Hi, we keep turning down survey work along power lines and pipelines because there's nowhere to land a plane, and the hovering drones run out of battery too soon. I want our own electric drone that flies on a wing but takes off and lands vertically. We'd build about 80 a year.

It has to lift 10 kg of payload within 32 kg at take-off, because above that the paperwork changes. With the usual 5 kg camera I want at least 80 minutes at about 90 km/h. The airframe must stand 120 km/h and 2.5 g, from −20 to +45 °C. Pilots will set it down drifting in the wind, so count on 170 N sideways on one foot. Our payload plates have four M5 screws on a 160 × 112 mm pattern and want 12 V at up to 3 A. Magnetic headings are useless beside the lines, so it has to find its heading some other way.

We launch from farm tracks, so keep it under 4 m wide ready to fly. It travels in a van, and no packed piece may be longer than 1.8 m. Two people should rig it with pocket tools. Aim for €10,000 to build one, batteries and electronics included. I'd rather spend that on motors and packs than on weeks of handwork in the shell. How it's made, and by whom, is up to you.

**Design reasoning**

**What 32 kg asks for**

In hover the aircraft weighs 32 × 9.81 = 314 N. At 2.5 g the wing carries 785 N and a 10 kg payload pulls about 250 N on its mount. Payload and packs must balance about the middle of the lift, or some motors work harder than the rest.

**Hover and cruise want different propellers**

| Layout | At the brief's limits | Verdict |
|---|---|---|
| Four fixed lift rotors, one pusher | Each propeller suits its job; no tilting joints | Chosen |
| Tilting front rotors | A 26 × 8.5 inch lift propeller needs 25 / 0.216 = 116 rev/s for 90 km/h, or 6,950 rpm; the motor stops at 6,000 | Rejected |
| Tail-sitter | The camera turns through 90° and the wing stands up in the wind | Rejected |

Each lift rotor carries 78.5 N. With a 660 mm disc of 0.342 m², ideal power is 78.5^1.5 / √(2 × 1.225 × 0.342) = 760 W. At 60% efficiency that is 1,270 W, or 2.5 N m at 4,800 rpm. The motor gives 2.6 N m continuously and 4.1 at peak. At its limit of 6,000 rpm a rotor lifts about 123 N, and all four 1.6 times the weight; the structure is sized for 140 N a rotor.

The rotors stand 1,172 mm apart fore and aft, so the rear discs clear the trailing edge by about 22 mm in plan. They lean 4° outboard. The side force acts on a 586 mm lever and yaws the aircraft the same way as motor torque, which more than doubles yaw control.

**Span, and a tail that fits the van**

With 1.1 m² of wing and 29.4 kg, drag at 90 km/h is about 24 N, taking a drag coefficient of 0.04 without lift. That is 600 W in the air and 1,000 W from the packs. Four packs give 44.4 V × 50 Ah = 2.2 kWh. With 20% in reserve and two minutes of hover, about 95 minutes remain. A 2.6 m span of equal area would drag 30 N and last 77 minutes, so the span is 3.5 m.

The pusher needs about 1.4 N m in cruise; its motor is rated at 3.

A tail carried on the lift booms would need booms of about 1.8 m, right at the van's limit, or a joint in each. A V-tail on the fuselage keeps them at 1.32 m. The fuselage parts at x 1,289, ahead of the tail. A ventral fin serves as the third foot and leaves 43 mm under the pusher's tips.

**A wing that comes off and grows with heat**

Each wing slides on two carbon joiners and is held by two thumb screws. At 2.5 g half the lift acts 743 mm from the centre, so at the root the 29.9 × 27 mm main joiner sees 392 N × 588 mm / 879 mm³ = 262 MPa, with no help from the rear one.

Plastic skins move far more than carbon. The wing's tubes are therefore fast only at the boom's rib, and the skins slide on them. Between lock and boom the skin shrinks 427 × 95e-6 × 40 = 1.6 mm at −20 °C; the joiner has 2.7 mm of end play.

**Hanging the booms**

A 30 × 27 mm carbon tube carries both rotors of a side. The 140 N at 568 mm from the front stud gives 140 × 568 / 911 = 87 MPa. Two M6 studs pass through bushes in the wing to knurled nuts. A drifting landing rocks the boom with 170 N × 321 mm = 55 N m. Nuts at 4 N m clamp with 3.3 kN each, and over seats reaching 15 and 11 mm from the stud they resist 87 N m.

The printed rib between the bushes shrinks 0.8 mm in the cold. Bores of 6.6 and 7.2 mm leave 0.9 mm. By estimate the front bush sees about 290 MPa, more than 6061-T6 yields at, so it is 7075-T6.

**Thirty-one skins, 80 times a year**

Laminated carbon halves would be lighter and stiffer, but 31 skins an aircraft make 2,480 layups a year. The cost aim decides this: the skins are formed ASA sheet, 1 mm on the fuselage and about 0.5 mm elsewhere. Each is a half shell or a hatch that draws straight off its tool. Tubes, frames and foam carry most of the load. Beside the rear hatch the shell itself carries the tail, so a printed ledge with a 14 × 2 mm rib stiffens each cut edge.

| Pieces | Material | Process | What it asks of the shape |
|---|---|---|---|
| Fuselage, wing, tail, boom and leg skins, hatches | ASA | Thermoforming, routing | No undercuts |
| Frames, keels, ribs, trays | Birch plywood, 3 and 4 mm | Laser cutting | Flat, with tabs and slots |
| Root fairings, boom ribs, rails, joint ring | PA12 | Powder printing | Open pockets |
| Wing and control surface cores | Rigid foam | Routing | A flat face to lie on |
| Leg spars | Ash | Routing | Two halves, grain along the leg |
| Collars, motor mounts, bushes, motor cup | 6061-T6; front bush 7075-T6 | Milling, turning | Simple set-ups |
| Boom nuts | 303 stainless | Turning | Round |
| Spars, joiners, boom tubes | Carbon | Bought to length | Stock tube |

**Steering**

At 120 km/h an aileron's hinge moment is about 0.3 × 680 Pa × 0.038 m² × 0.055 m = 0.43 N m. The servo is rated at 0.6 and peaks at 1.5. Arm and horn are both 22 mm, so surface and servo turn alike. Each ruddervator is smaller and has the same servo.

**345 amps, and heading beside power lines**

All motors at peak take 4 × 65 + 85 = 345 A. Two strings share it, each with a 200 A fuse. Motor branches have no fuses, since one that blew would drop the aircraft. Blind-mating plugs at wing roots, pylons and tail joint connect leads as the parts slide home. The leads to the wings have slack, so the payload deck can be let down and unplugged.

Two satellite antennas 493 mm apart on the spine give the heading, so there is no compass. Two regulator boards feed the autopilot separately; one also supplies the payload's 12 V.

Motors, controllers, servos, packs, plugs, propellers and avionics are bought.

**Building and servicing it**

Frames, keels and longerons are bonded into a skeleton, and the fuselage halves close round it. The tail cone is built up in its right half and bolted on with four M5 screws, reached through the rear hatch. Wings and booms are built on their tubes. Packs go in through the nose hatch, avionics through the rear one, and the payload hangs under x 650, the rotors' middle, so changing it hardly moves the balance.

**Check against the brief**

| Target | Verdict |
|---|---|
| 10 kg payload within 32 kg | Missed: the aircraft is estimated at 24.4 kg with leads, against 22 allowed, which leaves 7.6 kg |
| 80 minutes with 5 kg at 90 km/h | To be tested; about 95 by estimate |
| 120 km/h, 2.5 g | To be tested, up to 3.75 g, once flutter at 120 km/h has been worked out for a wing this soft in twist; in strength the upper wing skin is closest, at an estimated 0.17% strain. Aircraft practice asks a factor of 1.5, or 0.26%, and between webs 23 mm apart the skin would buckle at 0.2%. The core's webs therefore stand 19 mm apart, for 0.2 × (23/19)² = 0.29%, and its rims are filled out so that no window is wider |
| −20 to +45 °C | To be tested; joiners and boom studs have the play they need in the cold |
| 170 N on a foot | To be tested, on the fin's foot too; on the legs, the boom joint holds 87 N m against 55 |
| Payload plate, 12 V at 3 A | Met: four M5 tee nuts at 160 × 112 mm, and a 3 A supply |
| Heading without magnetism | To be tested beside a line |
| Under 4 m wide | Met: 3.5 m |
| Packed pieces under 1.8 m | Met: the longest, a wing, is 1.6 m; on the booms the propellers are turned crosswise |
| Two people, pocket tools | To be tested; thumb screws, hex keys, a long hex driver for the tail joint and a steel bar for the boom nuts |
| 80 a year | Served by formed, laser-cut and printed pieces |
| €10,000 | Not costed, so parts and hours have to be priced before release; formed skins, plywood frames and stock tubes serve it |

The formed skins and printed fittings cost us the missing payload. For 10 kg, four packs of at most 1.8 kg must replace those of 2.45, which saves 2.6 kg and leaves about an hour's flight. That is only 0.2 kg more than the estimate needs, so the first aircraft must be weighed before they are chosen, and their peak current and the balance have to be worked out. The skins also make the wing soft in twist: the booms pitch on it at an estimated 5 Hz, so the autopilot's pitch loop is tuned below that, which a tethered hover has to prove. At 32 kg the lift motors hover close to their continuous rating, so long hovers need watching. The autopilot does that and warns the pilot early enough to reach ground clear of the lines, and lands by itself only at the limit; a test at 45 °C has to set both times. The 43 mm under the pusher rules out tall grass. Farm tracks grow it, so the autopilot also keeps the pusher stopped through every vertical climb and descent, as nothing on board measures the height over the ground. Grass above 0.3 m stays ruled out, because the lift rotors' tips turn 0.32 m up.

The pricing, the flutter calculation, the tests in the table, a load test of the payload deck, the tethered hover and the test at 45 °C hold up the release. So do the lighter packs, which the model that follows doesn't have yet: the brief's 10 kg stays open, and until they are in, nothing flies above 7.6 kg of payload.

design.py (build123d, millimetres) builds the pieces and their assembly, and ends with product, the parts list, where each made piece names the folder of its shop programs. Its other words: bodies: what moves as one, the first standing still; joins: how the copies of a body hold; joints: a tree, each at 0 in the pose drawn; stops: copies that meet at the end of a range; loops: pins that close a linkage; cables: drawn only; order: each copy with the way it comes from, and how far; show: about six seconds of the product at work; yearly: how many are made in a year; spec: the ratings, loads, sizes and flows of such a product; drives: what moves each axis; tools: tool points with their payload; balances: it walks, flies, swims or balances. Part 1 of 5:

FILE: design.py
"""Hybrid VTOL fixed-wing drone: four lift rotors on two booms, a pusher, a high wing with winglets and a V-tail.

x runs aft from the nose, y to the right wing, z up from the floor. Handed pieces are drawn for the right side and mirrored.
"""

import math
from bisect import bisect
from collections import namedtuple
from functools import cache

from build123d import *


LEFT, RIGHT = -1, 1
SIDES = (LEFT, RIGHT)
UPPER, LOWER = 1, -1
GLUE = 0.15  # bond line
SEAM = GLUE / 2  # off each formed half, for the bond line between the two
PLAY = 0.1  # off each tube that slides or is bonded in another
PLY, THIN_PLY = 4, 3  # birch aircraft plywood
PRINT_WALL = 1.3


# ---- Fuselage
LENGTH = 1880
NOSE_Z, NOSE_FLAT = 210, 0.5
HULL = [  # x, half width, bottom, top, fullness (2 is an ellipse)
    (-NOSE_FLAT, 0, NOSE_Z, NOSE_Z, 2), (4, 20, 190, 232, 2), (25, 49, 165, 267, 2.1), (100, 90, 131, 319, 2.15), (250, 121, 111, 368, 2.2),
    (450, 137, 106, 396, 2.3), (700, 141, 106, 402, 2.3), (950, 136, 117, 399, 2.3), (1150, 116, 152, 392, 2.25), (1350, 88, 203, 385, 2.2),
    (1600, 56, 262, 378, 2.1), (LENGTH, 35, 300, 370, 2)]
HULL_WALL = 1
HULL_IN = HULL_WALL + GLUE
THRUST_Z = (HULL[-1][2] + HULL[-1][3]) / 2
JOINT_X, JOINT_Z, JOINT_LEAN, JOINT_GAP = 1289, 285, 17, 0.3  # the seam where the tail cone comes off
JOINT_BOLTS, DRIVER_WAY = [(-72, 40), (72, 40), (-75, -54), (75, -54)], 13  # M5, close to the skin and beside the avionics tray; the way to the lower two
JOINT_PEGS, JOINT_PEG_D = [(-76, 0), (76, 0)], 8
JOINT_RING, JOINT_WEB = 12, 3
HATCH_GAP = 0.4
BATTERY_HATCH = [(36, 400, 0), (114, 259, 12), (453, 305, 30), (453, 430, 0)]  # x, z and corner radius, seen from the side
AVIONICS_HATCH = [(930, 420, 0), (966, 324, 25), (1237, 324, 25), (1276, 420, 0)]
PAYLOAD_HATCH = [(857, 80, 0), (857, 221, 40), (511, 221, 40), (511, 80, 0)]
PAYLOAD_SCREW_X, PAYLOAD_SCREW_Z = 684, 211
Latch = namedtuple("Latch", "x y keeper tongue")  # handle's place, x of the frame that the bolt enters, x of the hatch's front edge
BATTERY_LATCH, AVIONICS_LATCH = Latch(438, 71, 451, 85), Latch(1243, 50, 1256, 938)
LATCH_SINK, LATCH_D, LATCH_LENGTH, LATCH_BOLT, LATCH_THROW = 10, 8, 28, 4, 8
LATCH_SLOT = (LATCH_THROW + 4, 4)
LEDGE, BATTERY_LEDGE, AVIONICS_LEDGE = 8, (160, 420), (955, 1248)  # lap on each side of a hatch's rim, and from where to where
LEDGE_T, LEDGE_RIB = 1.6, (14, 2)  # the avionics ledge's rib, deep and thick
LEDGE_GLUE = 0.2  # its bond line, which takes up its growth against the shell
PORT_X, PORT_Z, PORT_D = 1174, 231, 8.5  # the left one vents the avionics bay, the right one takes the arming switch
DISH_X, DISH, DISH_DEPTH = 680, (42, 24), 5  # the recess in the spine
VENT_X, VENT_Z, VENT_PITCH, VENT_RISE, VENT_COUNT, VENT_SLOT, VENT_LEAN = 1624, 294, 13, 2, 4, (21, 5), 65
ANTENNA_X, ANTENNA_D, ANTENNA_HOLE, ANTENNA_BED = (872, 1365), 57, 7, 0.8
PITOT_TIP, PITOT_END, PITOT_D = -158, 72, 6
BUSH_D, BUSH_LENGTH, BUSH_COLLAR = 8, 52, (11, 10)
FIN = [(0, 1735, 1830, 0.125), (312, 1495, 1783, 0.09)]  # z, leading edge, trailing edge, thickness
FOOT_HEIGHT, FOOT_WIDTH, FOOT_OVER = 4, 15, 5
FIN_ROD_D, FIN_ROD_LENGTH, FIN_ROD_AT = 5, 330, 0.4
# Strips lap the seams from inside. In a sharp edge a rod lies in the bead of adhesive instead. All are ASA, and grow with the skins
SEAM_STRIP, EDGE_ROD_D, FIN_EDGES = (20, 0.5), 3, ((14, 236), (14, 280))  # wide and thick; z of the rods in the fin's leading and trailing edge
HULL_SEAMS = [(LOWER, 49, 209), (LOWER, 217, 449), (LOWER, 861, 953), (LOWER, 960, 1196), (UPPER, 515, 647), (UPPER, 713, 853)]  # face, from, to: between the frames
CONE_SEAMS = [(UPPER, 1380, 1514), (UPPER, 1583, 1839)]

# Frames and trays, by the x of their front faces
NOSE_FRAME, BATTERY_FRAME, PLUG_FRAME, FRONT_BAY_FRAME, REAR_BAY_FRAME = 44, 211, BATTERY_LATCH.keeper, 509, 855
FRONT_SHELF_FRAME, REAR_SHELF_FRAME, REAR_CONE_FRAME = 955, 1198, 1516
FRAME_RIM, CONE_RIM = 18, 13
LONGERON_Y, LONGERON_Z, LONGERON = 100, 240, (10, 8, 760)  # outside, bore, length
KEEL_Y, KEEL_BOTTOM, KEEL_TOP, KEEL_TABS, TAB = 80, 268, 371, (288, 336), 24
RAIL_LENGTH, RAIL_SIZE, RAIL_SCREWS = 246, 12, 100
BATTERY_RAIL, SHELF_RAIL, DECK_RAIL = (332, 45, 165), (1078, 60, 262), (650, 71.85, 280)  # middle x, y, z of the tray's seat; the deck hangs under its rails
BATTERY, BATTERY_STOP = (210, 90, 70), (20, 56)
BATTERY_X = BATTERY_FRAME + PLY + BATTERY[0] / 2
BATTERY_TRAY, STRAP_X, STRAP = (232, 180), (270, 370), (25, 1.5)
BATTERY_MAT = (220, 30, 1)
TRAY_Z = BATTERY_RAIL[2] + THIN_PLY
BATTERY_Z = TRAY_Z + BATTERY_MAT[2]
SERIES_PLUG, SERIES_Y, SERIES_Z, SERIES_SOCKETS = (62, 14, 36), 35, 334, 32  # the last: between its two sockets
DECK, DECK_X, PAYLOAD_HOLES, PAYLOAD_PLUG_X = (324, 152), 684, (160, 112), 764
TEE_NUT, TEE_NUT_CLEAR, NUT_PAD = (17, 1.2, 6.5, 8), 7, (34, 17)  # M5: flange and its thickness, barrel, height
DECK_Z, BAY_ROOF = DECK_RAIL[2], DECK_RAIL[2] - PLY
GROMMET, GROMMET_Z = (20, 15, 25, 2), 240  # hole, bore, flange and its thickness
SHELF = (220, 136)
SHELF_Z = SHELF_RAIL[2] + THIN_PLY
BOARD_T, STANDOFF, BOARD_POST = 1.6, 10, 35
POWER_BOARD, POWER_T, POWER_BOARD_X, POWER_HOLES = (80, 100), 3.2, 605, (68, 88)
POWER_PADS = {  # holes for the packs' leads and for the outlets' bullet sockets, from the board's middle
    "packs +": (-29, 0), "left pack -": (-30, -28), "right pack -": (-30, 28),
    "left wing -": (30, -32), "left wing +": (30, -20), "tail -": (30, -6), "tail +": (30, 6), "right wing +": (30, 20), "right wing -": (30, 32)}
POWER_BORES = {name: 7 if name == "packs +" else 5 for name in POWER_PADS}  # the large one takes two leads
OUTLETS, POWER_TAP, BULLET = ("left wing", "right wing", "tail"), (4, 43), (8, 6, 14, 4.9)  # a tap on each side; a bullet socket's outside, bore, height and shank
REGULATOR_BOARD, REGULATOR_X, REGULATOR_HOLES = (76, 112), 1136, (66, 102)
REGULATOR_PLUGS = {"supply": (32, -40), "sense": (32, 42), "5 V": (-32, -39), "aileron": (-32, -16), "ruddervator": (-32, 7), "12 V": (-32, 30)}
AUTOPILOT, AUTOPILOT_X, DAMPER_HOLES, DAMPER = (84, 46, 30), 1024, (68, 32), (10, 10, 7)  # diameter, height, waist
RADIO, RECEIVER, AIRSPEED, SWITCH_LENGTH = (64, 34, 18), (56, 34, 14), (30, 20, 10), 18
RADIO_AT, RECEIVER_AT, AIRSPEED_Z, RADIO_STUB = (1030, 50), (1030, -50), 140, (8, 60)
SENSOR_X, SENSOR, SENSOR_Z = 540, (14, 36, 52), 36
CRUISE_ESC, CRUISE_ESC_X, CRUISE_ESC_PROUD, CRUISE_FINS = (92, 46, 22), 1425, 5, (8, 7)  # its fins, so many and so deep, stand in the air under the tail cone
CRUISE_WINDOW, CRUISE_SCREWS, CRUISE_LEADS, SEAT_ENDS = (108, 49), 41, 24, (1282, 1514)
UNIT_TAP = 8  # depth of the M3 holes in cased units
Plug = namedtuple("Plug", "wide high socket plug nose")  # section, length of each half, and of the plug's nose
POWER_PLUG, SERVO_PLUG, PACK_PLUG = Plug(34, 13, 24, 12, 15), Plug(12, 7, 10, 8, 4), Plug(28, 14, 0, 16, 14)
PACK_PLUG_GRIP = 0.03  # interference on each side of its nose
PLUG_GAP, PLUG_FLOAT, PLUG_POLES = 0.3, 0.4, 7  # the contacts float, so that studs and joiners carry the joint

# ---- Wing and tail, each in its own frame: x aft, y along the span, z square to the chord
Panel = namedtuple("Panel", "root tip front back thick camber hinge flap hinges servo")
WING_X, WING_Z, INCIDENCE = 665, 337, 1  # the main spar's place
WING = Panel(155, 1604, (-151, -51), (221, 215), 0.12, 0.025, 0.81, 915, (960, 1160, 1360, 1560), 1200)
TAIL_X, TAIL_Z, TAIL_ANGLE = 1700, 316, 33.5
TAIL = Panel(74, 524, (-186, -30), (90, 146), 0.10, 0, 0.75, 92, (118, 310, 490), 186)
SKIN, EDGE = 0.45, 0.55  # wall at its thinnest (0.5 in the mean), and half of the trailing edge's thickness
CORE = SKIN + GLUE
ROOT_GAP = 0.3
TIPS = {  # moulded in one with the skins: y, z, cant, leading edge, trailing edge, thickness, camber
    WING: [(WING.tip, 0, 0, WING.front[1], WING.back[1], WING.thick, WING.camber), (1634, 2, 8, -49, 213, 0.115, 0.021), (1660, 8, 19, -46, 212, 0.11, 0.017),
           (1684, 20, 32, -38, 211, 0.095, 0.012), (1705, 36, 43, -23, 210, 0.085, 0.006), (1723, 56, 53, 7, 209, 0.075, 0), (1737, 77, 60, 53, 208, 0.06, 0),
           (1745, 92, 63, 96, 207, 0.04, 0), (1750, 102, 65, 150, 206, 0.006, 0)],
    TAIL: [(TAIL.tip, 0, 0, TAIL.front[1], TAIL.back[1], TAIL.thick, 0), (545, 0, 0, -19, 149, 0.10, 0), (565, 0, 0, 1, 151, 0.09, 0), (582, 0, 0, 36, 153, 0.07, 0),
           (591, 0, 0, 66, 154, 0.04, 0), (595, 0, 0, 92, 155, 0.006, 0)]}
WINGLET_LIP = (1.8, 1698, 1711)  # width of the upper skin's lip on the swept edge, and from where to where it grows
WINGLET_BRIDGE = [(1698, 0, 0), (1705, 0, 0), (1711, 0.5, 0.1), (1730, 0.5, 0.1), (1740, 0.45, 0.45), (1750, 0.1, 0.65)]  # y, sag and fill where the sheet bridges the corner behind the lip
FAIRING_FILLET, FAIRING_RIM = 6, 0.9  # how far the fillet runs on the wing and on the fuselage; its rim is the least that prints
FAIRING_DROOP = (0.3, 0.45)  # slope of its nose, aft and down
POCKET = [(-27, 152), (43, 152), (17, 116)]  # finger recess in the fairing
STUB = [(TAIL.root - ROOT_GAP, 0), (62, 1), (48, 3.5), (24, 8)]
# Spars, ribs and locks
SPAR_Z, REAR_X, REAR_Z, WING_PLUG_X = 8, 85, 7.5, 47
MAIN_TUBE, REAR_TUBE, OUTER_TUBE = (32, 30, 27), (18, 16, 14), (20, 17)  # sleeve, joiner and its bore; outer spar and its bore
MAIN_END, REAR_END = 790, 600
MAIN_JOINER, REAR_JOINER = 1295, 1195  # with end play, which the wings take up as they shrink in the cold
OUTER_SPAR, SPAR_RINGS = (651, 1611), (652.2, 784)
NOSE_ROD_D, NOSE_ROD = 4, (185, 1603)
WING_BACK_ROD, TAIL_NOSE_ROD = (187, 908), (95, 520)
AILERON_RIB, OUTER_RIB, ROOT_RIB = 912, 1460, 29
WING_STATIONS = (310, 455, 760, AILERON_RIB, 1060, 1330, OUTER_RIB)  # of the skins' sections
SLEEVE_START = WING.root + 2  # spars are fast only in the boom rib and the tail's root, so the skins slide on them from -20 to 45 C
CORE_CHORD, CORE_GAP, CORE_WAY, CORE_CORNER = (0.05, 0.84), 0.3, (40, 35, 14), 6.5  # shares of the chord; the leads' way: x, wide, high
CORE_RUNOUT = 8  # the round end of a tube's bed
CORE_WEBS, CORE_WEB, CORE_RIB = range(-99, 163, 23), 4, 6  # between webs 19 apart the upper skin buckles at 0.29 % strain; 2.5 g with a factor of 1.5 puts 0.26 % on it
SERVO_WAY_X, SERVO_WAY, SERVO_WINDOW = 24, (12, 8), (78, 71)  # the way's width and depth
TAIL_RIBS, TIP_RIBS = (280, 400), {panel: panel.tip + GLUE + THIN_PLY / 2 for panel in (WING, TAIL)}
LEAD_HOLE, SIGNAL_WAY, AIRSPEED_WAY = (26, 14), (14, -13), 32  # through the shell; beside the boom's tube; through the battery frame
WING_LOCKS, WING_LOCK_Y, WING_TONGUE, WING_LOCK_GRIP = (-42, 120), 170, (16, 5, 40, 11), 6.5  # tongue: wide, thick, length before and past its screw
TAIL_LOCKS, TAIL_LOCK_Y, TAIL_TONGUE, TAIL_LOCK_PITCH, TAIL_LOCK_GRIP = (-157, -37), 83, (24, 4, 18, 6), 14, 5.5
TAIL_RODS, TAIL_ROD_START, TAIL_PLUG_X = [(-105, 10, 8, 521), (-68, 8, 6, 110)], 16, -86  # x from the hinge line, outside, bore, length
TAIL_BLOCK_X = 1578
# Control surfaces and their linkages
FLAP_GAP, SHROUD, HINGE_SPAR_X = 1.5, 4, -13
FLAP_SPAR_X, FLAP_CORE_EDGE, FLAP_NOTCH = 3.5, 2, 0.55  # the spar's front face; the core's rear edge; where a hinge's notch ends, in nose radii
HORN_SLOT, HORN_END, EYE_STEM = 3, 30, 18
AILERON_TRAVEL, RUDDER_TRAVEL = (-28, 22), (-20, 28)
LEFT_AILERON_UP = 7
HINGE_STEM, HINGE_PIN, HINGE_PLAY = 4, 1.6, (0.1, 1.8)  # end play each way: of the hinge next to the horn, and of the others
SERVO, SERVO_AXIS, SERVO_NECK, SERVO_LUGS = (35, 12, 33), 9, 4, (-29, 12)
ARM, ARM_T, PUSHROD, PIN_D, CLEVIS_W, CLEVIS_LENGTH = 22, 2, 48, 2.5, 6, 17
COVER, COVER_AT, COVER_T, COVER_SINK, COVER_SCREWS = (63, 54), (-8.5, -18), 1, 7.3, (-36.5, 19.5)

# ---- Booms, in their own frame: x from the middle of the rotors, z from the tube's axis
BOOM_X, BOOM_Y, BOOM_Z, BOOM_HALF = 650, 597, 297, 658
POD = [(0, 5, -3, 3, 2), (5, 19, -10, 9, 2.3), (20, 36, -17, 15, 2.8), (45, 50, -21, 17, 3.2), (72, 54, -23, 18, 3.2), (100, 48, -23, 19, 3),
       (130, 34, -23, 21, 2.6), (165, 25, -22, 22, 2.3), (200, 24, -22, 22, 2.3)]  # from the tip: half width, bottom, top, fullness
PYLON = [(-185, 22), (-145, 26), (-110, 36), (-70, 38), (180, 38), (230, 34), (275, 25), (320, 22)]  # x, top
BOOM_WALL, PYLON_GAP = 0.5, 0.9
BOOM_TUBE, FORMERS = (30, 27, 1060), (-450, -280, 335, 450)
ROTOR_X, CANT, MOTOR_WELL = 586, 4, 97
BOOM_STUDS, LEG_COLLARS = (-18, 170), (-154, -124)
COLLAR_D, COLLAR_T, COLLAR_SEAT, COLLAR_TOP, STUD_DEPTH = 37, 12, 30, 26, 10
COLLAR_WAY, COLLAR_WAY_D, LEAD_SLEEVE = (9.6, 19.8), 6.1, (6, 5, 14)  # for the power leads, and the sleeve that keeps them from chafing
LEG_TONGUE = [(6, 0), (6, 30), (2.5, 86)]  # half width and depth
CROSS_PIN, COLLAR_PIN, MOUNT_PIN, MOUNT_PIN_AT = 3, 35, 30, 20  # diameter, lengths, place on the spigot
BUSH_BODY, BUSH_FLANGES = 12, dict(zip(BOOM_STUDS, (COLLAR_SEAT, 22)))
BOOM_STRIP, BOOM_STRIP_END = (12, 0.5), 630
BOOM_NUT, BOOM_NUT_HOLE, BOOM_NUT_CROSS = (16, 11), 3, 3
SPRING_WASHER = (11.8, 6.8, 1.6)  # DIN 127 B, M6
BOOM_RIB, RIB_WEB, RIB_FLANGE = 36, 4, 2
BOOM_PLUG_X, BOOM_PLUG_Z = WING_X + WING_PLUG_X - BOOM_X, 28
LEG = [(FOOT_HEIGHT + GLUE - BOOM_Z, -115, -40), (-12, -197, -64)]  # z, leading edge, trailing edge
LEG_THICK, FOOT_SPIGOT = 0.15, 6
LEG_SPAR = [(23, -168, -110), (94, -166, -110), (BOOM_Z - FOOT_HEIGHT - FOOT_SPIGOT - GLUE, -107, -77)]  # depth under the tube's axis, front and rear edge
MOUNT_D, MOUNT_T, MOUNT_NOSE, MOUNT_NECK, MOUNT_SPIGOT, MOUNT_BORE = 40, 6, 36, 8, 40, 22
MOUNT_SHOULDER = ROTOR_X - BOOM_TUBE[2] / 2
LIFT_ESC, ESC_SCREWS, ESC_WINDOW, ESC_LUG = (70, 34, 17), 30, (78, 44), 4.5

# ---- Motors and propellers
LIFT_MOTOR, LIFT_BOLTS, LIFT_HUB, PROP_BOLTS, PROP_PILOT = (92, 34), 35, (34, 10), 23, 10
PROP_PLATE = (32, 2)
LIFT_BLADE = [  # radius, leading edge ahead of the axis, chord, pitch angle, thickness, height: 26 x 8.5 inch
    (10, 11, 24, 0, 0.30, 5), (30, 11, 26, 9, 0.27, 5.5), (55, 17, 43, 22, 0.13, 7), (85, 23, 63, 22, 0.09, 8), (120, 24, 66, 16, 0.08, 8),
    (170, 22, 58, 12, 0.08, 8), (230, 18, 46, 9, 0.08, 8), (285, 14, 35, 7, 0.08, 8), (318, 10, 26, 6, 0.08, 8), (330, 7, 20, 6, 0.08, 8)]
ROTORS = [("front left", -1, LEFT, -1, 46), ("front right", -1, RIGHT, 1, 46), ("rear left", 1, LEFT, 1, 33), ("rear right", 1, RIGHT, -1, 36)]  # end, side, sense from above, angle
CRUISE_MOTOR, CRUISE_BOLTS, CRUISE_SHAFT, CRUISE_HUB = (63, 80), 36, 10, (40, 16)
CRUISE_BLADE = [(12, 12, 27, 10, 0.36, 8), (35, 13, 29, 30, 0.30, 9), (60, 18, 43, 35, 0.16, 9), (95, 22, 51, 27, 0.12, 9), (135, 22, 50, 20, 0.10, 9),
                (180, 19, 43, 15, 0.09, 9), (225, 14, 32, 12, 0.09, 9), (260, 9, 23, 11, 0.09, 9), (278, 4, 16, 10, 0.09, 9), (287, -1, 9.5, 10, 0.10, 9),
                (292, -5, 4, 9, 0.12, 9)]  # 23 x 12 inch, with raked tips
PUSHER_ANGLE = 92
CUP_D, CUP_BORE, CUP_LENGTH, CUP_FLANGE, CUP_HOLE, CUP_SCREW_X, CUP_SCREW_Y, CUP_SCREW_HOLE = 60, 50, 36, 4, 22, 1851, 34.5, 8.5

CLEAR = {3: 3.4, 4: 4.5, 5: 5.5, 6: 6.6}  # clearance holes
BUSH_BORES = dict(zip(BOOM_STUDS, (CLEAR[6], 7.2)))  # the front stud locates the boom; the rear one has room for the rib to shrink and grow
PITCH = {3: 0.5, 4: 0.7, 5: 0.8, 6: 1, 8: 1.25, 10: 1.5}
INSERT = {3: 4, 4: 6, 5: 8, 6: 8}  # lengths of heat-set inserts
CSK = {3: 6.72, 4: 8.96}  # ISO 10642 heads
PILOT = 1.7  # for 2.2 tapping screws


# ======== Frames ========

X, Y, Z = Vector(1, 0, 0), Vector(0, 1, 0), Vector(0, 0, 1)
CUT, KEEP = Mode.SUBTRACT, Mode.INTERSECT
ON = (Align.CENTER, Align.CENTER, Align.MIN)
UNDER = (Align.CENTER, Align.CENTER, Align.MAX)
FLIP = Rot(180, 0, 0)
ALONG_X, ALONG_Y = Plane.YZ.location, Rot(-90, 0, 0)  # z turned aft, z turned to the right
UPRIGHT = Plane.XZ.location  # a flat piece stood up along x

WING_AT = Pos(WING_X, 0, WING_Z) * Rot(0, INCIDENCE, 0)
TAIL_AT = Pos(TAIL_X, 0, TAIL_Z) * Rot(TAIL_ANGLE, 0, 0)
BOOM_AT = Pos(BOOM_X, BOOM_Y, BOOM_Z)
JOINT_AT = Pos(JOINT_X, 0, JOINT_Z) * Rot(0, JOINT_LEAN, 0) * ALONG_X
PANEL_AT = {WING: WING_AT, TAIL: TAIL_AT}
BOOM_IN_WING = WING_AT.inverse() * BOOM_AT


def spot(place, x=0, y=0, z=0):
    return (place * Pos(x, y, z)).position


def heading(place, way=Z):
    return spot(place, *way) - place.position


def across(place, flat=False):
    """The mirror image of a place, for a mirrored piece or one that is symmetric about its XZ plane (flat: its XY plane)."""
    origin, x, z = (Vector(v.X, -v.Y, v.Z) for v in (place.position, heading(place, X), heading(place)))
    return Plane(origin, x, -z if flat else z).location


def sided(place, side, flat=False):
    return place if side == RIGHT else across(place, flat)


def both(*places, flat=False):
    """These places on the left, then on the right."""
    return [sided(place, side, flat) for side in SIDES for place in places]


def grid(wide, high):
    return [(i * wide / 2, j * high / 2) for i in (-1, 1) for j in (-1, 1)]


def bolt_circle(d, start=45):
    return [(d / 2 * math.cos(math.radians(start + 90 * k)), d / 2 * math.sin(math.radians(start + 90 * k))) for k in range(4)]


# ======== Features that many pieces share ========

def block(x, y, z, place=Location()):
    return Solid.make_box(x[1] - x[0], y[1] - y[0], z[1] - z[0], Plane((x[0], y[0], z[0]))).moved(place)


def peg(d, start, end, place=Location()):
    """A cylinder along the place's z."""
    return Solid.make_cylinder(d / 2, end - start, Plane.XY.offset(start)).moved(place)


def prism(outline, start, end, place=Location()):
    return Solid.extrude(outline.moved(Pos(0, 0, start)), Z * (end - start)).moved(place)


@cache
def rounded(wide, high, radius):
    with BuildSketch() as outline:
        RectangleRounded(wide, high, radius)
    return outline.sketch.face()


@cache
def slot(long, wide):
    with BuildSketch() as outline:
        SlotOverall(long, wide)
    return outline.sketch.face()


def polygon(points):
    return Face(Wire.make_polygon([(*p, 0) for p in points]))


def spline(points, closed=False):
    return Edge.make_spline([Vector(*p) for p in points], periodic=closed, parameters=list(range(len(points) + closed)))


def mirrored(piece):
    with BuildPart() as left:
        add(piece.mirror(Plane.XZ))
    return left.part


def turned(profile):
    """A round piece from its half section, as (radius, z)."""
    with BuildPart() as piece:
        with BuildSketch(Plane.XZ):
            add(polygon(profile))
        revolve(axis=Axis.Z)
    return piece.part


def blend(rows, at):
    """The values between rows (key, value, ...), on smooth curves that never overshoot."""
    k = min(max(bisect([row[0] for row in rows], at) - 1, 0), len(rows) - 2)
    step = lambda i: rows[i + 1][0] - rows[i][0]
    rate = lambda i, j: (rows[i + 1][j] - rows[i][j]) / step(i)

    def slope(i, j):
        if i in (0, len(rows) - 1):
            return rate(min(i, len(rows) - 2), j)
        a, b, p, q = rate(i - 1, j), rate(i, j), step(i - 1), step(i)
        return 3 * (p + q) / ((2 * q + p) / a + (q + 2 * p) / b) if a * b > 0 else 0

    h = step(k)
    t = (at - rows[k][0]) / h
    return [(1 + 2 * t) * (1 - t) ** 2 * rows[k][j] + t * (1 - t) ** 2 * h * slope(k, j) + t * t * (3 - 2 * t) * rows[k + 1][j] + t * t * (t - 1) * h * slope(k + 1, j)
            for j in range(1, len(rows[0]))]


def shrunk(row_at, x, inset):
    """The row (half width, bottom, top, fullness) of a surface that lies inset inside a body."""
    if not inset:
        return row_at(x)
    near = [(row_at(x + inset * math.sin(a)), inset * math.cos(a)) for a in map(math.radians, range(-84, 85, 6))]
    least = min if inset > 0 else max
    return least(r[0] - d for r, d in near), -least(-r[1] - d for r, d in near), least(r[2] - d for r, d in near), row_at(x)[3]


def oval(half, bottom, top, fullness, middle=None, start=180):
    middle = (bottom + top) / 2 if middle is None else middle
    points = []
    for k in range(24):
        c, s = math.cos(math.radians(start + 15 * k)), math.sin(math.radians(start + 15 * k))
        reach = (abs(c) ** fullness + abs(s) ** fullness) ** (-1 / fullness)
        points.append((half * c * reach, middle + (top - middle if s > 0 else middle - bottom) * s * reach))
    return Wire([spline(points, closed=True)])


# ======== The fuselage's surface ========

HULL_BY_ROOT = [(math.sqrt(x + NOSE_FLAT), *rest) for x, *rest in HULL]  # the nose is round where sizes follow the root of x


@cache
def hull_row(x, inset=0):
    return shrunk(lambda at: blend(HULL_BY_ROOT, math.sqrt(max(at + NOSE_FLAT, 0))), x, inset)


def hull_y(x, z, inset=0):
    half, bottom, top, n = hull_row(x, inset)
    return half * max(1 - abs((2 * z - top - bottom) / (top - bottom)) ** n, 0) ** (1 / n)


def hull_z(x, y=0, inset=0):
    half, bottom, top, n = hull_row(x, inset)
    return (top + bottom) / 2 + (top - bottom) / 2 * max(1 - abs(y / half) ** n, 0) ** (1 / n)


def seam_z(x, face, y=0, inset=0):
    """Height of the spine or of the belly."""
    _, bottom, top, _ = hull_row(x, inset)
    return hull_z(x, y, inset) if face == UPPER else top + bottom - hull_z(x, y, inset)


def on_seam(x, face):
    """A place on the spine or the belly, with z pointing out of it."""
    along = Vector(20, 0, seam_z(x + 10, face) - seam_z(x - 10, face))
    return Plane((x, 0, seam_z(x, face)), along, along.cross(Y) * face).location


def on_hull(x, z):
    """A place on the right flank, with z pointing out of it."""
    normal = Vector(hull_y(x - 1, z) - hull_y(x + 1, z), 2, hull_y(x, z - 1) - hull_y(x, z + 1))
    return Plane((x, hull_y(x, z), z), Z.cross(normal), normal).location


def stations(start, end, count, fine):
    """Even steps, with eight fine ones at each end that keep a loft's ends true."""
    a, b = start + 8 * fine, end - 8 * fine
    return [start + k * fine for k in range(8)] + [a + (b - a) * k / (count - 1) for k in range(count)] + [b + k * fine for k in range(1, 9)]


@cache
def whole_hull(inset):
    roots = stations(math.sqrt(max(inset, 0) + NOSE_FLAT), math.sqrt(LENGTH + 20), 64, 0.09)
    return Solid.make_loft([oval(*hull_row(x, inset)).moved(Pos(x, 0, 0) * ALONG_X) for x in (root ** 2 - NOSE_FLAT for root in roots)])


@cache
def hull(start, end, inset=0, left=-200):
    return (whole_hull(inset) & block((start, end), (left, 200), (0, 500))).solid()


@cache
def hatch_outline(corners, inset=0):
    with BuildSketch() as outline:
        add(polygon([c[:2] for c in corners]))
        for x, z, radius in corners:
            if radius:
                fillet(outline.vertices().sort_by_distance((x, z, 0))[0], radius)
        if inset:
            offset(amount=-inset, kind=Kind.INTERSECTION)
    return outline.sketch.face()


def hatch_prism(corners, inset=0):
    return prism(hatch_outline(tuple(corners), inset), -200, 200, UPRIGHT)


def frame_outline(x, thick=PLY, inset=HULL_IN):
    a, b = hull_row(x, inset), hull_row(x + thick, inset)
    return Face(oval(min(a[0], b[0]), max(a[1], b[1]), min(a[2], b[2]), a[3]))


# ======== Aerofoils ========

def foil_point(front, back, thick, camber, v, inset=0, edge=EDGE):
    """A point (x, z) of a NACA four-digit section. v runs from -1 at the trailing edge below, round the nose, to 1 above; its square is the share of the chord."""
    def outer(v):
        u, chord = v * v, back - front
        mean = camber * ((0.8 * u - u * u) / 0.16 if u < 0.4 else (0.2 + 0.8 * u - u * u) / 0.36)
        half = 5 * thick * (0.2969 * abs(v) - 0.126 * u - 0.3516 * u ** 2 + 0.2843 * u ** 3 - 0.1036 * u ** 4) + edge * u / chord
        return complex(front + u * chord, (mean + math.copysign(half, v)) * chord)

    along = outer(v + 1e-4) - outer(v - 1e-4)
    point = outer(v) - 1j * inset * along / abs(along)
    return point.real, point.imag


def aerofoil(front, back, thick, camber=0, inset=0, end=1, edge=EDGE):
    """A section with a blunt trailing edge, cut off at the share end of its chord."""
    points = [foil_point(front, back, thick, camber, math.sqrt(end) * k / 16, inset, edge) for k in range(-16, 17)]
    points[0], points[-1] = [(points[-1][0], p[1]) for p in (points[0], points[-1])]
    return Wire([spline(points), Edge.make_line(points[-1], points[0])])


def foil_room(front, back, thick, camber, inset, start, end):
    """The room inside a section, between two shares of its chord."""
    steps = [math.sqrt(start) + (math.sqrt(end) - math.sqrt(start)) * k / 8 for k in range(9)]
    upper, lower = ([foil_point(front, back, thick, camber, way * v, inset) for v in steps] for way in (UPPER, LOWER))
    return Wire([spline(upper), Edge.make_line(upper[-1], lower[-1]), spline(lower[::-1]), Edge.make_line(lower[0], upper[0])])


def in_edge(section, end, inset, edge=EDGE):
    """The point (x, z) in a section's leading (-1) or trailing (1) edge that lies inset from both faces."""
    outside, inside = (0.01 if end < 0 else 1), 0.55
    for _ in range(20):
        v = (outside + inside) / 2
        upper, lower = (foil_point(*section, face * v, inset, edge) for face in (UPPER, LOWER))
        outside, inside = (outside, v) if upper[1] > lower[1] else (v, inside)
    return (upper[0] + lower[0]) / 2, (upper[1] + lower[1]) / 2


def at_span(y, z=0, cant=0):
    return Pos(0, y, z) * Rot(cant, 0, 0) * UPRIGHT


def foil(panel, y):
    """Leading edge, trailing edge, thickness and camber at a station."""
    share = (y - panel.root) / (panel.tip - panel.root)
    return *(a + (b - a) * share for a, b in (panel.front, panel.back)), panel.thick, panel.camber


def skin_z(panel, x, y, face, inset=0):
    front, back, *_ = foil(panel, y)
    aim = x
    for _ in range(4):
        at, z = foil_point(*foil(panel, y), face * math.sqrt(min(max((aim - front) / (back - front), 0), 1)), inset)
        aim += x - at
    return z


def ribs_between(panel, start, end):
    ribs = sorted((*WING_STATIONS, BOOM_Y, WING.servo - 18) if panel == WING else (*TAIL_RIBS, TAIL.servo - 10))
    return [start, *[y for y in ribs if start + 60 < y < end - 60], end]


@cache
def panel_body(panel, start, end, inset=0, share=1):
    return Solid.make_loft([aerofoil(*foil(panel, y), inset, share).moved(at_span(y)) for y in ribs_between(panel, start, end)], ruled=True)


def half_foil(section, face, inset=0, edge=EDGE):
    """Points (x, z) on one face of a section, from the seam in its leading edge to its trailing edge."""
    points = [foil_point(*section, face * k / 20, inset, edge) for k in range(21)]
    return [(points[0][0], face * SEAM), *[(x, face * max(face * z, 1.4 * SEAM)) for x, z in points[1:-1]], (section[1], points[-1][1])]


def skin_section(outer, inner):
    """Between two faces. Where the outer one starts off the seam, the nose has a land."""
    nose = [inner[0], *[(outer[0][0], inner[0][1])] * (abs(outer[0][1] - inner[0][1]) > SEAM), outer[0]]
    return Wire([spline(outer), Edge.make_line(outer[-1], inner[-1]), spline(inner[::-1]), *Wire.make_polygon(nose, close=False).edges()])


def tip_stations(panel):
    """Close at the root, where the tip leaves the straight panel, and at the end, where its leading edge sweeps back."""
    rows = TIPS[panel]
    return [panel.tip, panel.tip + 2, *[a[0] + (b[0] - a[0]) * k / 3 for a, b in zip(rows, rows[1:]) for k in (1, 2, 3)]]


def tip_line(panel, y, face, inset):
    """A face of a tip's skin, as x + iz. Its sections stay upright, so that both moulds draw along z; toward its end its rows give the inside, and the skins meet."""
    rise, cant, *section = blend(TIPS[panel], y)
    depth = SKIN * min(1.6 * (y - panel.tip) / (TIPS[panel][-1][0] - panel.tip), 1)
    return [complex(x, rise + z / math.cos(math.radians(cant))) for x, z in half_foil(section, face, inset - depth, EDGE - depth)]


def winglet_top(y):
    """One wall off the inside, however the winglet rises and sweeps. On the swept edge it runs out in a lip over the seam."""
    inside, before, after = (tip_line(WING, y + dy, UPPER, SKIN) for dy in (0, -0.1, 0.1))
    normals = [-1, *[1j * (b - a) / abs(b - a) for a, b in zip(inside, inside[2:])], 1j]
    drifts = [(b - a) / 0.2 for a, b in zip(before, after)]
    points = [point + normal * SKIN * math.hypot(1, max((drift / normal).real, -0.7)) for point, normal, drift in zip(inside, normals, drifts)]
    wide, start, end = WINGLET_LIP
    share = min(max((y - start) / (end - start), 0), 1)
    points[0] += complex(-share * wide * math.hypot(1, drifts[0].real), SKIN * math.hypot(1, drifts[0].imag))
    sag, fill = blend(WINGLET_BRIDGE, max(y, start))
    points[2:4] = points[2] + 1j * fill, points[3] + 0.4j * fill
    points[1] += share * ((points[0] + points[2]) / 2 - points[1]) - 1j * sag
    return points


def skin_line(panel, y, face, inset=0):
    """A skin's outer face at a station, or with the wall as inset its inner face."""
    wing_top = panel == WING and face == UPPER and not inset
    if y > panel.tip:
        return [(point.real, point.imag) for point in (winglet_top(y) if wing_top else tip_line(panel, y, face, inset))]
    (nose, seam), *rest = half_foil(foil(panel, y), face, inset)
    return [(nose, seam + SKIN * wing_top), *rest]


def hinge_point(panel, y):
    front, back, *_ = foil(panel, y)
    x = front + panel.hinge * (back - front)
    return Vector(x, y, (skin_z(panel, x, y, UPPER) + skin_z(panel, x, y, LOWER)) / 2)


@cache
def on_hinge(panel, y, x=0):
    """A place at station y, x behind the hinge line, with its y along that line."""
    along = (hinge_point(panel, panel.tip) - hinge_point(panel, panel.flap)).normalized()
    aft = along.cross(Z).normalized()
    origin = hinge_point(panel, panel.flap) + aft * x
    return Plane(origin + along * (y - origin.Y) / along.Y, aft, aft.cross(along)).location


def depth_at(panel, place, x, y, face, inset=0):
    """Height of a skin above a place that lies about parallel to the chord."""
    point = spot(place, x, y)
    return skin_z(panel, point.X, point.Y, face, inset) - point.Z


@cache
def servo_bay(panel):
    """A place on the servo's axis, in the plane of its arm: one pushrod ahead of the hinge line and parallel to the lower skin."""
    hinge, middle = on_hinge(panel, panel.servo), COVER_AT[0] - PUSHROD
    ahead, behind = (depth_at(panel, hinge, middle + way * COVER[0] / 2, COVER_AT[1], LOWER) for way in (-1, 1))
    tilt = math.atan2(behind - ahead, COVER[0])
    height = (ahead + behind) / 2 * math.cos(tilt) - middle * math.sin(tilt) + COVER_SINK - 0.3
    return hinge * Rot(0, -math.degrees(tilt), 0) * Pos(-math.sqrt(PUSHROD ** 2 - height ** 2), 0, height)


def square_to_chord(place):
    """That place on the chord plane, as the router sees it."""
    aft = heading(place, X)
    return Plane((place.position.X, place.position.Y, 0), (aft.X, aft.Y, 0), Z).location


def hinge_play(panel, y):
    return HINGE_PLAY[y != min(panel.hinges, key=lambda at: abs(at - panel.servo))]


def flap_cut(panel):
    """The notch for the control surface, as seen from above."""
    a, b = (on_hinge(panel, y, -SHROUD).position for y in (panel.flap, panel.tip + GLUE))
    return [(a.X, a.Y, 3), (b.X, b.Y, 2), (panel.back[0] + 90, b.Y, 0), (panel.back[0] + 90, a.Y, 0)]


def wing_lock(x):
    """The seat of a wing lock's thumb screw."""
    return Pos(x, WING_LOCK_Y, round(max(skin_z(WING, x + dx, WING_LOCK_Y, UPPER) for dx in (-8, 0, 8)) + 0.4, 1))


def tail_lock(x):
    """The seat between a tail lock's two screws."""
    place = on_hinge(TAIL, TAIL_LOCK_Y, x)
    return place * Pos(0, 0, round(min(depth_at(TAIL, place, dx, 0, UPPER) for dx in (-11, 11)) - 1.3, 1))


# ======== The boom's surface ========

BOOM_ROWS = ([(d - BOOM_HALF, *rest) for d, *rest in POD] + [(x, *POD[-1][1:3], top, POD[-1][4]) for x, top in PYLON]
             + [(BOOM_HALF - d, *rest) for d, *rest in POD[::-1]])


@cache
def boom_row(x, inset=0):
    return shrunk(lambda at: blend(BOOM_ROWS, at), x, inset)


def boom_z(x, y, face, inset=0):
    half, bottom, top, n = boom_row(min(max(x, 2 - BOOM_HALF), BOOM_HALF - 2), inset)
    return (top if face == UPPER else bottom) * max(1 - abs(y / half) ** n, 0) ** (1 / n)


@cache
def boom_body(inset, face):
    from_tip = [inset + 0.4 * k for k in range(-2, 7)] + [4.5, 6, 8, 10.5, 14, 20, 27, 35, 45, 58, 72, 86, 100, 115, 130, 147, 165, 182, 200, 225, 260, 300, 338, 383, 428, 455, 478, 495, 513, 530, 548, 568, 588, 612, 642]
    along = [d - BOOM_HALF for d in from_tip] + [BOOM_HALF - d for d in from_tip[::-1]]
    body = Solid.make_loft([oval(*boom_row(x, inset), middle=0, start=-90 * face).moved(Pos(x, 0, 0) * ALONG_X) for x in along])
    return (body & block((inset - BOOM_HALF, BOOM_HALF - inset), (-70, 70), (-50, 50))).solid()


def wing_over_boom(gap):
    """The wing's section above the pylon, the same for both booms."""
    return prism(Face(aerofoil(*foil(WING, BOOM_Y - POD[-1][1]), -gap)), -60, 60, BOOM_IN_WING.inverse() * at_span(BOOM_Y))


@cache
def boom_form(inset, face, parting=0):
    """Half of the boom's outside, or with the wall as inset, of its tool."""
    with BuildPart() as half:
        add(boom_body(inset, face))
        split(bisect_by=Plane.XY.offset(face * parting), keep=Keep.TOP if face == UPPER else Keep.BOTTOM)
        if face == UPPER:
            add(wing_over_boom(PYLON_GAP + inset), mode=CUT)
    return half.part


def bush_sizes(x):
    """Height of a hardpoint bush, and of its flange, above its collar."""
    point = spot(BOOM_IN_WING, x)
    above = lambda dx, face: skin_z(WING, point.X + dx, BOOM_Y, face) - spot(BOOM_IN_WING, x + dx, 0, COLLAR_TOP).Z
    return math.ceil(max(above(dx, UPPER) for dx in (-8, 0, 8)) + 0.3), math.ceil(max(above(dx, LOWER) for dx in (-BUSH_FLANGES[x] / 2, BUSH_FLANGES[x] / 2)) + 2)


# ======== Fuselage ========

FRONT_END, CONE_START = 1340, 1235  # both lofts run past the seam
VENTS = [Pos(VENT_X + k * VENT_PITCH, VENT_Z + k * VENT_RISE) * Rot(0, 0, VENT_LEAN) for k in range(VENT_COUNT)]
CONE_HOLES = [(x, d + 0.5) for x, d, *_ in TAIL_RODS] + [(TAIL_PLUG_X, 6.5)]  # tail rods and servo lead
MAIN_AXIS, REAR_AXIS = Pos(0, 0, SPAR_Z) * ALONG_Y, Pos(REAR_X, 0, REAR_Z) * ALONG_Y  # in the wing's frame
LEAD_AXIS = Pos(WING_PLUG_X, 0, SPAR_Z) * ALONG_Y


def beyond_joint(way, gap=0):
    """All that lies aft of the tail joint (1) or ahead of it (-1)."""
    return block((-400, 400), (-400, 400), sorted((way * gap, way * 300)), JOINT_AT)


def tail_rod_axis(x):
    return on_hinge(TAIL, TAIL_ROD_START, x) * ALONG_Y


def fin_body(inset):
    """The ventral fin, with a round trailing edge."""
    sections = []
    for z, front, back, thick in FIN:
        flank = [foil_point(front, back - 2, thick, 0, k / 16, inset, 2) for k in range(-16, 17)]
        x, half = flank[-1]
        outline = Wire([spline(flank), Edge.make_three_point_arc(flank[-1], (x + half, 0), flank[0])])
        sections.append(outline.moved(Pos(0, 0, z)))
    return Solid.make_loft(sections, ruled=True)


@cache
def cone_form(inset):
    """The tail cone with its fin: the outside, or with the wall as inset, the tool."""
    with BuildPart() as cone:
        add(hull(CONE_START - 5 * bool(inset), LENGTH + 10 * bool(inset), inset))
        add(fin_body(inset))
    return cone.part


@cache
def make_right_fuselage_shell():
    with BuildPart() as shell:
        add(hull(0.2, FRONT_END, 0, SEAM))
        add(hull(HULL_WALL + 0.1, FRONT_END + 5, HULL_WALL, -3), mode=CUT)
        add(beyond_joint(1), mode=CUT)
        add([hatch_prism(corners) for corners in (BATTERY_HATCH, AVIONICS_HATCH, PAYLOAD_HATCH)], mode=CUT)
        add(peg(BUSH_D + 0.2, -1, 4, Pos(0, 0, NOSE_Z) * ALONG_X), mode=CUT)
        add([peg(tube[0] + 0.4, 0, 160, WING_AT * axis) for tube, axis in ((MAIN_TUBE, MAIN_AXIS), (REAR_TUBE, REAR_AXIS))], mode=CUT)  # sleeves
        add(prism(rounded(*LEAD_HOLE, 6), 0, 160, WING_AT * LEAD_AXIS), mode=CUT)  # wing leads
        add(peg(PORT_D, -5, 5, on_hull(PORT_X, PORT_Z)), mode=CUT)
        add(peg(ANTENNA_HOLE, -10, 5, Pos(ANTENNA_X[0], 0, hull_z(ANTENNA_X[0])) * Rot(0, 0, -90)), mode=CUT)
        add(prism(slot(*DISH), -10, 5, Pos(DISH_X, 0, hull_z(DISH_X))), mode=CUT)
    return shell.part


def make_left_fuselage_shell():
    return mirrored(make_right_fuselage_shell())


def cruise_window():
    """The slice off the belly that opens the cruise controller's well, as seen from the side."""
    long, wide = CRUISE_WINDOW
    a, b = (Vector(x, seam_z(x, LOWER, wide / 2, HULL_WALL)) for x in (CRUISE_ESC_X - CRUISE_ESC[0] / 2, CRUISE_ESC_X + CRUISE_ESC[0] / 2))
    return rounded(long, 40, 8.5).moved(Plane((a + b) / 2, b - a, Z).location * Pos(0, -20))


@cache
def make_right_tail_cone():
    with BuildPart() as shell:
        add(cone_form(0))
        add(cone_form(HULL_WALL), mode=CUT)
        split(bisect_by=Plane.XY.offset(FOOT_HEIGHT + GLUE), keep=Keep.TOP)
        split(bisect_by=Plane.YZ.offset(LENGTH - GLUE), keep=Keep.BOTTOM)
        split(bisect_by=Plane.XZ.offset(-SEAM), keep=Keep.BOTTOM)
        add(beyond_joint(-1, -JOINT_GAP), mode=CUT)
        with BuildSketch(Plane.XZ.offset(-100)):
            with Locations(*VENTS):
                SlotOverall(*VENT_SLOT)
            with Locations((CUP_SCREW_X, THRUST_Z)):
                Circle(CUP_SCREW_HOLE / 2)
        extrude(amount=80, mode=CUT)
        add([peg(d, 0, 80, TAIL_AT * tail_rod_axis(x)) for x, d in CONE_HOLES], mode=CUT)
        add(peg(ANTENNA_HOLE, -10, 5, Pos(ANTENNA_X[1], 0, hull_z(ANTENNA_X[1]))), mode=CUT)
        add(prism(cruise_window(), -60, 60, UPRIGHT), mode=CUT)
    return shell.part


def make_left_tail_cone():
    return mirrored(make_right_tail_cone())


def hatch_span(corners):
    return max(min(c[0] for c in corners) - 10, 40), max(c[0] for c in corners) + 10


def latch_place(latch):
    """On the right latch's axis, under its handle."""
    return Pos(latch.x, latch.y, round(hull_z(latch.x, latch.y)) - LATCH_SINK)


def hatch(corners, latch=None):
    start, end = hatch_span(corners)
    with BuildPart() as cover:
        add(hull(start, end))
        add(hull(start - 2, end + 2, HULL_WALL), mode=CUT)
        add(hatch_prism(corners, HATCH_GAP), mode=KEEP)
        if latch:
            with BuildSketch(Plane.XY.offset(latch_place(latch).position.Z)):
                with Locations(*[(latch.x - LATCH_THROW / 2, side * latch.y) for side in SIDES]):
                    SlotOverall(*LATCH_SLOT)
            extrude(amount=30, mode=CUT)
        else:
            add([peg(CLEAR[4], -5, 5, place) for place in both(on_hull(PAYLOAD_SCREW_X, PAYLOAD_SCREW_Z))], mode=CUT)
    return cover.part


def make_battery_hatch():
    return hatch(BATTERY_HATCH, BATTERY_LATCH)


def make_avionics_hatch():
    return hatch(AVIONICS_HATCH, AVIONICS_LATCH)


def make_payload_hatch():
    return hatch(PAYLOAD_HATCH)


def lining(x, y, z, thick, inset=HULL_IN):
    """A patch that follows the inside of the shell, within those limits."""
    with BuildPart() as patch:
        add(hull(x[0] - 2, x[1] + 2, inset))
        add(hull(x[0] - 4, x[1] + 4, inset + thick), mode=CUT)
        add(block(x, y, z), mode=KEEP)
    return patch.part


def make_hatch_bow(latch):
    """Stiffens a hatch's rear edge and carries its two latches."""
    x = (latch.x - LATCH_LENGTH + 5, latch.x + 9)
    with BuildPart() as bow:
        add(hull(x[0] - 2, x[1] + 2, HULL_IN))
        with BuildPart(mode=CUT):
            add(hull(x[0] - 4, x[1] + 4, HULL_IN + 1.6))
            add([block(x, (-6, 6), (-6, 30), place) for place in both(Pos(-latch.x, 0, 0) * latch_place(latch))], mode=CUT)
        add(block(x, (-latch.y - 14, latch.y + 14), (latch_place(latch).position.Z - 10, 420)), mode=KEEP)
        for place in both(latch_place(latch)):
            add(peg(LATCH_D + 0.2, 7 - LATCH_LENGTH, 10, place * ALONG_X), mode=CUT)
            add(block((7 - LATCH_LENGTH, 10), (-LATCH_D / 2 - 0.1, LATCH_D / 2 + 0.1), (0, 30), place), mode=CUT)
    return bow.part


def make_hatch_tongue(latch):
    """Hooks under the shell at a hatch's front edge."""
    return lining((latch.tongue - 6, latch.tongue + 30), (-14, 14), (280, 420), 2)

def ledge_place(corners, span):
    """On the right flank, in the middle of a hatch's lower edge."""
    (x0, z0, _), (x1, z1, _), x = *corners[1:3], sum(span) / 2
    return on_hull(x, z0 + (z1 - z0) * (x - x0) / (x1 - x0))


def make_battery_ledge(side):
    """The lip that the battery hatch closes on, laid flat; half its width is bonded to the shell."""
    flat = ledge_place(BATTERY_HATCH, BATTERY_LEDGE).inverse()
    with BuildPart() as ledge:
        add(lining(BATTERY_LEDGE, (60, 160), (240, 345), LEDGE_T).moved(flat))
        add(hatch_prism(BATTERY_HATCH, -LEDGE).moved(flat), mode=KEEP)
        add(hatch_prism(BATTERY_HATCH, LEDGE).moved(flat), mode=CUT)
    return handed(ledge.part, side)


def make_avionics_ledge(side):
    """The lip that the avionics hatch closes on, laid flat. Its rib runs past the opening's corners and stiffens the shell's edge, which carries the tail."""
    flat, rim, (deep, thick) = ledge_place(AVIONICS_HATCH, AVIONICS_LEDGE).inverse(), AVIONICS_HATCH[1][1], LEDGE_RIB
    inset = HULL_WALL + LEDGE_GLUE
    with BuildPart() as ledge:
        add(lining(AVIONICS_LEDGE, (60, 160), (rim - LEDGE, rim + LEDGE), deep, inset).moved(flat))
        with BuildPart(mode=CUT):
            add(hull(AVIONICS_LEDGE[0] - 4, AVIONICS_LEDGE[1] + 4, inset + LEDGE_T).moved(flat))
            add(block((0, LENGTH), (0, 160), (rim - LEDGE + thick, 420), flat), mode=KEEP)
    return handed(ledge.part, side)


@cache
def make_right_hatch_rail():
    """The lip that the payload hatch closes on, with the boss for its thumb screw."""
    screw = on_hull(PAYLOAD_SCREW_X, PAYLOAD_SCREW_Z)
    x = (FRONT_BAY_FRAME + PLY + 2, REAR_BAY_FRAME - 2)
    with BuildPart() as rail:
        add(hull(x[0] - 2, x[1] + 2, HULL_IN))
        with BuildPart(mode=CUT):
            add(hull(x[0] - 4, x[1] + 4, HULL_IN + 2.4))
            add(peg(12, -13, 0, screw), mode=CUT)
        add(block(x, (100, 160), (PAYLOAD_SCREW_Z - 9, PAYLOAD_SCREW_Z + 24)), mode=KEEP)
        add([peg(5, -2 - INSERT[4], 1, screw), peg(CLEAR[4], -14, 0, screw)], mode=CUT)
    return rail.part


def make_left_hatch_rail():
    return mirrored(make_right_hatch_rail())


def antenna_place(x):
    """The antenna's seat on the spine."""
    return Pos(x, 0, hull_z(x) + ANTENNA_BED) * Rot(0, math.degrees(math.atan2(hull_z(x - 10) - hull_z(x + 10), 20)), 0)


def make_antenna_seat(x):
    """Bridges the seam under an antenna."""
    with BuildPart() as seat:
        add(hull(x - 14, x + 14, HULL_IN))
        with BuildPart(mode=KEEP):
            add([block((-11, 11), (-24, 24), (-7, 2), antenna_place(x)), peg(14, -13, 0, antenna_place(x))])
        add([peg(7, -2 - INSERT[6], 1, antenna_place(x)), peg(CLEAR[6], -14, 0, antenna_place(x))], mode=CUT)
    return seat.part


def make_spine_dish():
    """The recess in the spine."""
    (long, wide), top = DISH, Pos(DISH_X, 0, hull_z(DISH_X))
    with BuildPart() as dish:
        add(hull(DISH_X - long, DISH_X + long))
        add(prism(slot(long - 2 * GLUE, wide - 2 * GLUE), -DISH_DEPTH - PRINT_WALL, 2, top), mode=KEEP)
        add(lining((DISH_X - long / 2 - 10, DISH_X + long / 2 + 10), (-wide / 2 - 8, wide / 2 + 8), (380, 420), PRINT_WALL))
        add(Solid.make_loft([slot(long - less, wide - less).outer_wire().moved(top * Pos(0, 0, z)) for less, z in ((12, -DISH_DEPTH), (1, 1))], ruled=True), mode=CUT)
    return dish.part


def strip_section(outer, inner):
    """Two arcs, each through three points."""
    return Wire([Edge.make_three_point_arc(*outer), Edge.make_line(outer[2], inner[2]), Edge.make_three_point_arc(*inner[::-1]), Edge.make_line(inner[0], outer[0])])


def make_seam_strip(face, start, end):
    """A flat strip, sprung to the curve of the seam and bonded half to each shell."""
    wide, thick = SEAM_STRIP
    across_seam = lambda x, inset: [Vector(x, y, seam_z(x, face, y, inset)) for y in (-wide / 2, 0, wide / 2)]
    with BuildPart() as strip:
        add(Solid.make_loft([strip_section(across_seam(x, HULL_IN), across_seam(x, HULL_IN + thick)) for x in (start + (end - start) * k / 10 for k in range(11))]))
    return strip.part


def make_pitot_bush():
    bore, collar = PITOT_D / 2 + 0.05, BUSH_COLLAR[0] / 2
    return turned([(bore, -BUSH_COLLAR[1]), (collar - 1.5, -BUSH_COLLAR[1]), (collar, 1.5 - BUSH_COLLAR[1]), (collar, 0), (BUSH_D / 2, 0),
                   (BUSH_D / 2, BUSH_LENGTH - 0.4), (BUSH_D / 2 - 0.4, BUSH_LENGTH), (bore, BUSH_LENGTH)])


# ---- Plywood frames, keels and trays. A frame's x and y are the aircraft's y and z.

def longeron_holes():
    with Locations(*[(side * LONGERON_Y, LONGERON_Z) for side in SIDES]):
        Circle(LONGERON[0] / 2 + 0.1, mode=CUT)


def rail_holes(rail):
    with Locations(*[(side * rail[1], rail[2] - RAIL_SIZE / 2) for side in SIDES]):
        Rectangle(RAIL_SIZE + 0.2, RAIL_SIZE + 0.2, mode=CUT)


def latch_holes(latch):
    with Locations(*[(side * latch.y, latch_place(latch).position.Z) for side in SIDES]):
        Circle(LATCH_BOLT / 2 + 0.2, mode=CUT)


def window(wide, bottom, top, middle=0, radius=12):
    with Locations((middle, (bottom + top) / 2)):
        RectangleRounded(wide, top - bottom, radius, mode=CUT)


def make_nose_frame():
    with BuildPart() as frame:
        with BuildSketch():
            add(frame_outline(NOSE_FRAME, THIN_PLY))
            with Locations((0, NOSE_Z)):
                Circle(BUSH_D / 2 + 0.1, mode=CUT)
            with Locations((0, NOSE_Z + 8)), PolarLocations(35, 4, 45):
                Circle(17, mode=CUT)
        extrude(amount=THIN_PLY)
    return frame.part


def make_battery_frame():
    with BuildPart() as frame:
        with BuildSketch():
            add(frame_outline(BATTERY_FRAME))
            window(300, 260, 400)
            window(150, TRAY_Z + 16, 300)
            longeron_holes()
            rail_holes(BATTERY_RAIL)
            with Locations(*[(side * (AIRSPEED[0] / 2 - 5), AIRSPEED_Z) for side in SIDES]):
                Circle(CLEAR[3] / 2, mode=CUT)
            with Locations((AIRSPEED_WAY - 1, AIRSPEED_Z)):
                Circle(5, mode=CUT)
        extrude(amount=PLY)
    return frame.part


def make_plug_frame():
    with BuildPart() as frame:
        with BuildSketch():
            add(frame_outline(PLUG_FRAME))
            window(160, TRAY_Z + 14, SERIES_Z - 20)
            window(60, 122, 146, radius=10)
            window(90, SERIES_Z + 18, 378, radius=10)
            for side in SIDES:
                window(22, LONGERON_Z - 50, LONGERON_Z - 14, side * (LONGERON_Y + 2), 10)
                window(22, LONGERON_Z + 14, LONGERON_Z + 64, side * (LONGERON_Y + 2), 10)
            with Locations(*[(side * SERIES_Y, SERIES_Z) for side in SIDES]):
                Rectangle(SERIES_PLUG[0] + 0.2, SERIES_PLUG[1] + 0.2, mode=CUT)
            longeron_holes()
            rail_holes(BATTERY_RAIL)
            latch_holes(BATTERY_LATCH)
        extrude(amount=PLY)
    return frame.part


def make_bay_frame(x):
    with BuildPart() as frame:
        with BuildSketch():
            add(frame_outline(x))
            window(2 * KEEL_Y - 24, KEEL_BOTTOM - 20, 372, radius=20)
            window(2 * LONGERON_Y - 30, 146, KEEL_BOTTOM - 6, radius=40)
            with Locations(*[(side * KEEL_Y, z) for side in SIDES for z in KEEL_TABS]):
                Rectangle(PLY + 0.2, TAB + 0.2, mode=CUT)
            longeron_holes()
        extrude(amount=PLY)
    return frame.part


def make_shelf_frame(x):
    wide, bar = 2 * SHELF_RAIL[1] - 28, GROMMET[2] / 2 + 5
    with BuildPart() as frame:
        with BuildSketch():
            add(frame_outline(x, THIN_PLY))
            window(320, SHELF_RAIL[2] + 26, 430)
            window(wide, GROMMET_Z + bar, 330)
            window(wide, hull_row(x)[1] + 24, GROMMET_Z - bar)
            with Locations((0, GROMMET_Z)):
                Circle(GROMMET[0] / 2, mode=CUT)
                Rectangle(GROMMET[0] - 1.6, bar + 1, align=(Align.CENTER, Align.MIN), mode=CUT)  # the grommet snaps in from above, with its leads
            rail_holes(SHELF_RAIL)
            if x == FRONT_SHELF_FRAME:
                longeron_holes()
                for side in SIDES:
                    window(42, LONGERON_Z - 60, LONGERON_Z - 14, side * 80)
            else:
                for head in (spot(JOINT_AT, *at) for at in JOINT_BOLTS if at[1] < 0):
                    with Locations((head.Y, head.Z + (head.X - x - THIN_PLY / 2) * math.tan(math.radians(JOINT_LEAN)))):
                        Circle(DRIVER_WAY / 2, mode=CUT)  # passes the tail joint's lower screws on their driver
        extrude(amount=THIN_PLY)
    return frame.part


def make_latch_arch():
    with BuildPart() as frame:
        with BuildSketch():
            add(frame_outline(AVIONICS_LATCH.keeper))
            add(frame_outline(AVIONICS_LATCH.keeper, inset=FRAME_RIM), mode=CUT)
            window(300, 100, 345)
            latch_holes(AVIONICS_LATCH)
        extrude(amount=PLY)
    return frame.part


def make_joint_frame():
    def reach(angle):
        inner, outer = 40, 140
        while outer - inner > 0.01:
            r = (inner + outer) / 2
            points = [spot(JOINT_AT, r * math.cos(angle), r * math.sin(angle), z) for z in (-PLY, 0)]
            inner, outer = (r, outer) if all(abs(p.Y) < hull_y(round(p.X, 1), p.Z, HULL_IN + 0.05) for p in points) else (inner, r)
        return inner * math.cos(angle), inner * math.sin(angle)

    with BuildPart() as frame:
        with BuildSketch():
            add(Face(Wire([spline([reach(math.radians(10 * k + 5)) for k in range(36)], closed=True)])))
            Rectangle(POWER_PLUG.wide + 0.2, POWER_PLUG.high + 0.2, mode=CUT)
            window(70, 20, 78)
            window(110, -42, -18, radius=10)
            window(76, -88, -54)
            with Locations(*JOINT_BOLTS):
                Circle(CLEAR[5] / 2, mode=CUT)
            with Locations(*JOINT_PEGS):
                Circle(JOINT_PEG_D / 2 + 0.15, mode=CUT)
        extrude(amount=PLY)
    return frame.part


def make_rear_cone_frame():
    with BuildPart() as frame:
        with BuildSketch():
            add(frame_outline(REAR_CONE_FRAME, THIN_PLY))
            add(frame_outline(REAR_CONE_FRAME, THIN_PLY, CONE_RIM), mode=CUT)
        extrude(amount=THIN_PLY)
    return frame.part


def make_keel():
    front, back = FRONT_BAY_FRAME + PLY, REAR_BAY_FRAME
    main, rear, leads = (spot(WING_AT * axis) for axis in (MAIN_AXIS, REAR_AXIS, LEAD_AXIS))
    with BuildPart() as keel:
        with BuildSketch():
            add(polygon([(front, KEEL_BOTTOM), (back, KEEL_BOTTOM), (back, KEEL_TOP), (front, KEEL_TOP)]))
            with Locations(*[((front + back) / 2, z) for z in KEEL_TABS]):
                Rectangle(back - front + 2 * PLY, TAB)
            for centre, tube in ((main, MAIN_TUBE), (rear, REAR_TUBE)):
                with Locations((centre.X, centre.Z)):
                    Circle(tube[0] / 2 + 0.1, mode=CUT)
            window(38, 302, 357, leads.X)
            window(96, 302, 355, 578)
            window(60, 302, 355, 808)
        extrude(amount=PLY / 2, both=True)
    return keel.part


def make_tray_rail():
    with BuildPart() as rail:
        Box(RAIL_LENGTH, RAIL_SIZE, RAIL_SIZE, align=UNDER)
        chamfer(rail.edges().filter_by(Axis.X, reverse=True), 0.6)
        with Locations((0, 0, -3.5)):
            Box(2 * RAIL_SCREWS - 16, RAIL_SIZE - 7, RAIL_SIZE, align=UNDER, mode=CUT)
        with GridLocations(2 * RAIL_SCREWS, 0, 2, 1):
            Cylinder(2, INSERT[3], align=UNDER, mode=CUT)
            Cylinder(CLEAR[3] / 2, RAIL_SIZE, align=UNDER, mode=CUT)
    return rail.part


def rail_screws(rail):
    return [(rail[0] + dx, y) for dx, y in grid(2 * RAIL_SCREWS, 2 * rail[1])]
